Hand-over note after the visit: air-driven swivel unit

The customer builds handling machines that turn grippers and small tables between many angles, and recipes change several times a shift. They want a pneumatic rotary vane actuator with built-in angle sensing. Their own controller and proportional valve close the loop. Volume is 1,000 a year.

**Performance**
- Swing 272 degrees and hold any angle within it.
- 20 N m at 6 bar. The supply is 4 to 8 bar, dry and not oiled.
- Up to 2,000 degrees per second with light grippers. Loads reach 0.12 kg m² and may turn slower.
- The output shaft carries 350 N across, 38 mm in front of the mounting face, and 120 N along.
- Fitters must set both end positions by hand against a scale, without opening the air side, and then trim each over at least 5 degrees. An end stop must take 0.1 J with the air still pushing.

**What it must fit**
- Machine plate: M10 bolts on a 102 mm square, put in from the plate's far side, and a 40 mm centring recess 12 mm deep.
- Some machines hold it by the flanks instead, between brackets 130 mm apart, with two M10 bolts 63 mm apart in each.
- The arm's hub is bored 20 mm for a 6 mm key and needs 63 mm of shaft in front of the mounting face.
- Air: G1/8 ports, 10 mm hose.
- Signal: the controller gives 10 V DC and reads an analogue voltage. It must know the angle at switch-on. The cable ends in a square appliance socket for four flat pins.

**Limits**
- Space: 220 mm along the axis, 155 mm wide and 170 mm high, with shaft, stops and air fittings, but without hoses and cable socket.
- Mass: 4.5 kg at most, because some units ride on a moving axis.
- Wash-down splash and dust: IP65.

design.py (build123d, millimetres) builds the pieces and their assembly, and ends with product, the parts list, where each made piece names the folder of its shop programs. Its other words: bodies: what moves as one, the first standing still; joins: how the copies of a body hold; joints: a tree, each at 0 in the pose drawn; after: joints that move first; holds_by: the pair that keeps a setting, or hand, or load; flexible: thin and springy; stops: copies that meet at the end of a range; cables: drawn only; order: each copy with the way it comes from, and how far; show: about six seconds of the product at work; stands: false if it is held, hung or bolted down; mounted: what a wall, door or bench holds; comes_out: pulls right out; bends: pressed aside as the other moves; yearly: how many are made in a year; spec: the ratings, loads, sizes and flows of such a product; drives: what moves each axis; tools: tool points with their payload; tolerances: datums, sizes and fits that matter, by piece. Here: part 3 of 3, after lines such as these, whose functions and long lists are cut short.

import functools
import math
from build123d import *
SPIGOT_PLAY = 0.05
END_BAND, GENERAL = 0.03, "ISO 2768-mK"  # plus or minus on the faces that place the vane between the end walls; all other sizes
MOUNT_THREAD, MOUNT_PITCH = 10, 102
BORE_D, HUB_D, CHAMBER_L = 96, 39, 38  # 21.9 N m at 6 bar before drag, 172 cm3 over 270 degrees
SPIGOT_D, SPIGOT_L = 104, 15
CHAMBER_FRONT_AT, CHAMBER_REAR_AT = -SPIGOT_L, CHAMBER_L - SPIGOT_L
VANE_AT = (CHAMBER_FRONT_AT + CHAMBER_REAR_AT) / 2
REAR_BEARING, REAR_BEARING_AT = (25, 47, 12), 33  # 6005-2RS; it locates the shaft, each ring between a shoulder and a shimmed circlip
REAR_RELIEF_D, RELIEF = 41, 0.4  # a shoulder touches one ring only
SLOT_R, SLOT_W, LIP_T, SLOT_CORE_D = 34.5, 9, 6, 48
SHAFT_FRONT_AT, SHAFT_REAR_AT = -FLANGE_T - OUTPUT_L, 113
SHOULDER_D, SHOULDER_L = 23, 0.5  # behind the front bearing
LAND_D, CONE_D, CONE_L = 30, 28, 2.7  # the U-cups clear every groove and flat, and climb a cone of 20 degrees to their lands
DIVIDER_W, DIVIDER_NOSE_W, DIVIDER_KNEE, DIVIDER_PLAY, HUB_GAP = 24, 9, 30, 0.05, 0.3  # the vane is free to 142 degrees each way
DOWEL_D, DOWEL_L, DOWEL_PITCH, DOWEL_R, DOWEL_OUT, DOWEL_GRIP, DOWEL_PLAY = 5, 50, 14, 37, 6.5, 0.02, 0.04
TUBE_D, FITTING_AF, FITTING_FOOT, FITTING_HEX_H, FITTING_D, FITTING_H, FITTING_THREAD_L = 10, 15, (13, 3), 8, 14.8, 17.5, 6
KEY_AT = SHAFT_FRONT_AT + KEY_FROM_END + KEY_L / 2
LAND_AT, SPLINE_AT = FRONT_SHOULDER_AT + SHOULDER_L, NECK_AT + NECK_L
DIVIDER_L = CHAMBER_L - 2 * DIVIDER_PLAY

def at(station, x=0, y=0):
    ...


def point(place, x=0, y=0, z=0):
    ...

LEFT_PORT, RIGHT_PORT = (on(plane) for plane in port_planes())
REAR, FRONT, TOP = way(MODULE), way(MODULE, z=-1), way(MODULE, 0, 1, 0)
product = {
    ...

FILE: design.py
    # These faces set the chamber's length, and the vane in its middle.
    "tolerances": {
        "Barrel": {"general": GENERAL, "datums": [[0, -(BORE_D + SPIGOT_D) / 4, CHAMBER_FRONT_AT], [0, -(SPIGOT_D - SPIGOT_PLAY) / 2, -SPIGOT_L / 4]],
                   "features": [{"at": [0, -(BORE_D + HUB_D) / 4, CHAMBER_REAR_AT], "place": END_BAND}, {"at": [0, -(REAR_BEARING[1] + REAR_RELIEF_D) / 4, REAR_BEARING_AT], "place": END_BAND}]},
        "Shaft": {"general": GENERAL,  # both shoulders, from the front face of the vane's teeth
                  "features": [{"at": [0, (CONE_D + SHOULDER_D) / 4, LAND_AT], "place": END_BAND}, {"at": [0, (CONE_D + REAR_BEARING[0]) / 4, REAR_BEARING_AT], "place": END_BAND}]},
        "Divider": {"general": GENERAL, "datums": [[DOWEL_PITCH / 2, DIVIDER_KNEE, DIVIDER_L / 2]],
                    "features": [{"at": [DOWEL_PITCH / 2, DIVIDER_KNEE, -DIVIDER_L / 2], "place": DIVIDER_PLAY}]},
    },
    "spec": {
        "grams": 4030, "volts": 10, "ip": 65,
        "mates": [["Barrel-1", "G1/8"], ["Flange-1", "M10"], ["Flange-1", f"holes {MOUNT_PITCH}"]],
        "loads": [{"on": "Shaft-1", "newtons": 350, "way": [0, 0, -1], "at": point(at(KEY_AT))}, {"on": "Shaft-1", "newtons": 120, "way": REAR, "at": point(at(SHAFT_FRONT_AT))},
                  {"joint": "swivel", "newton_metres": 29.2}, {"in": "Barrel-1", "bar": 8}],
        "flows": [{"of": "air", "bar": 8, "in": point(port, z=FITTING_H - 2), "out": point(at(VANE_AT, side * SLOT_R, 0)), "bore": 5} for port, side in ((LEFT_PORT, -1), (RIGHT_PORT, 1))],
    },
}
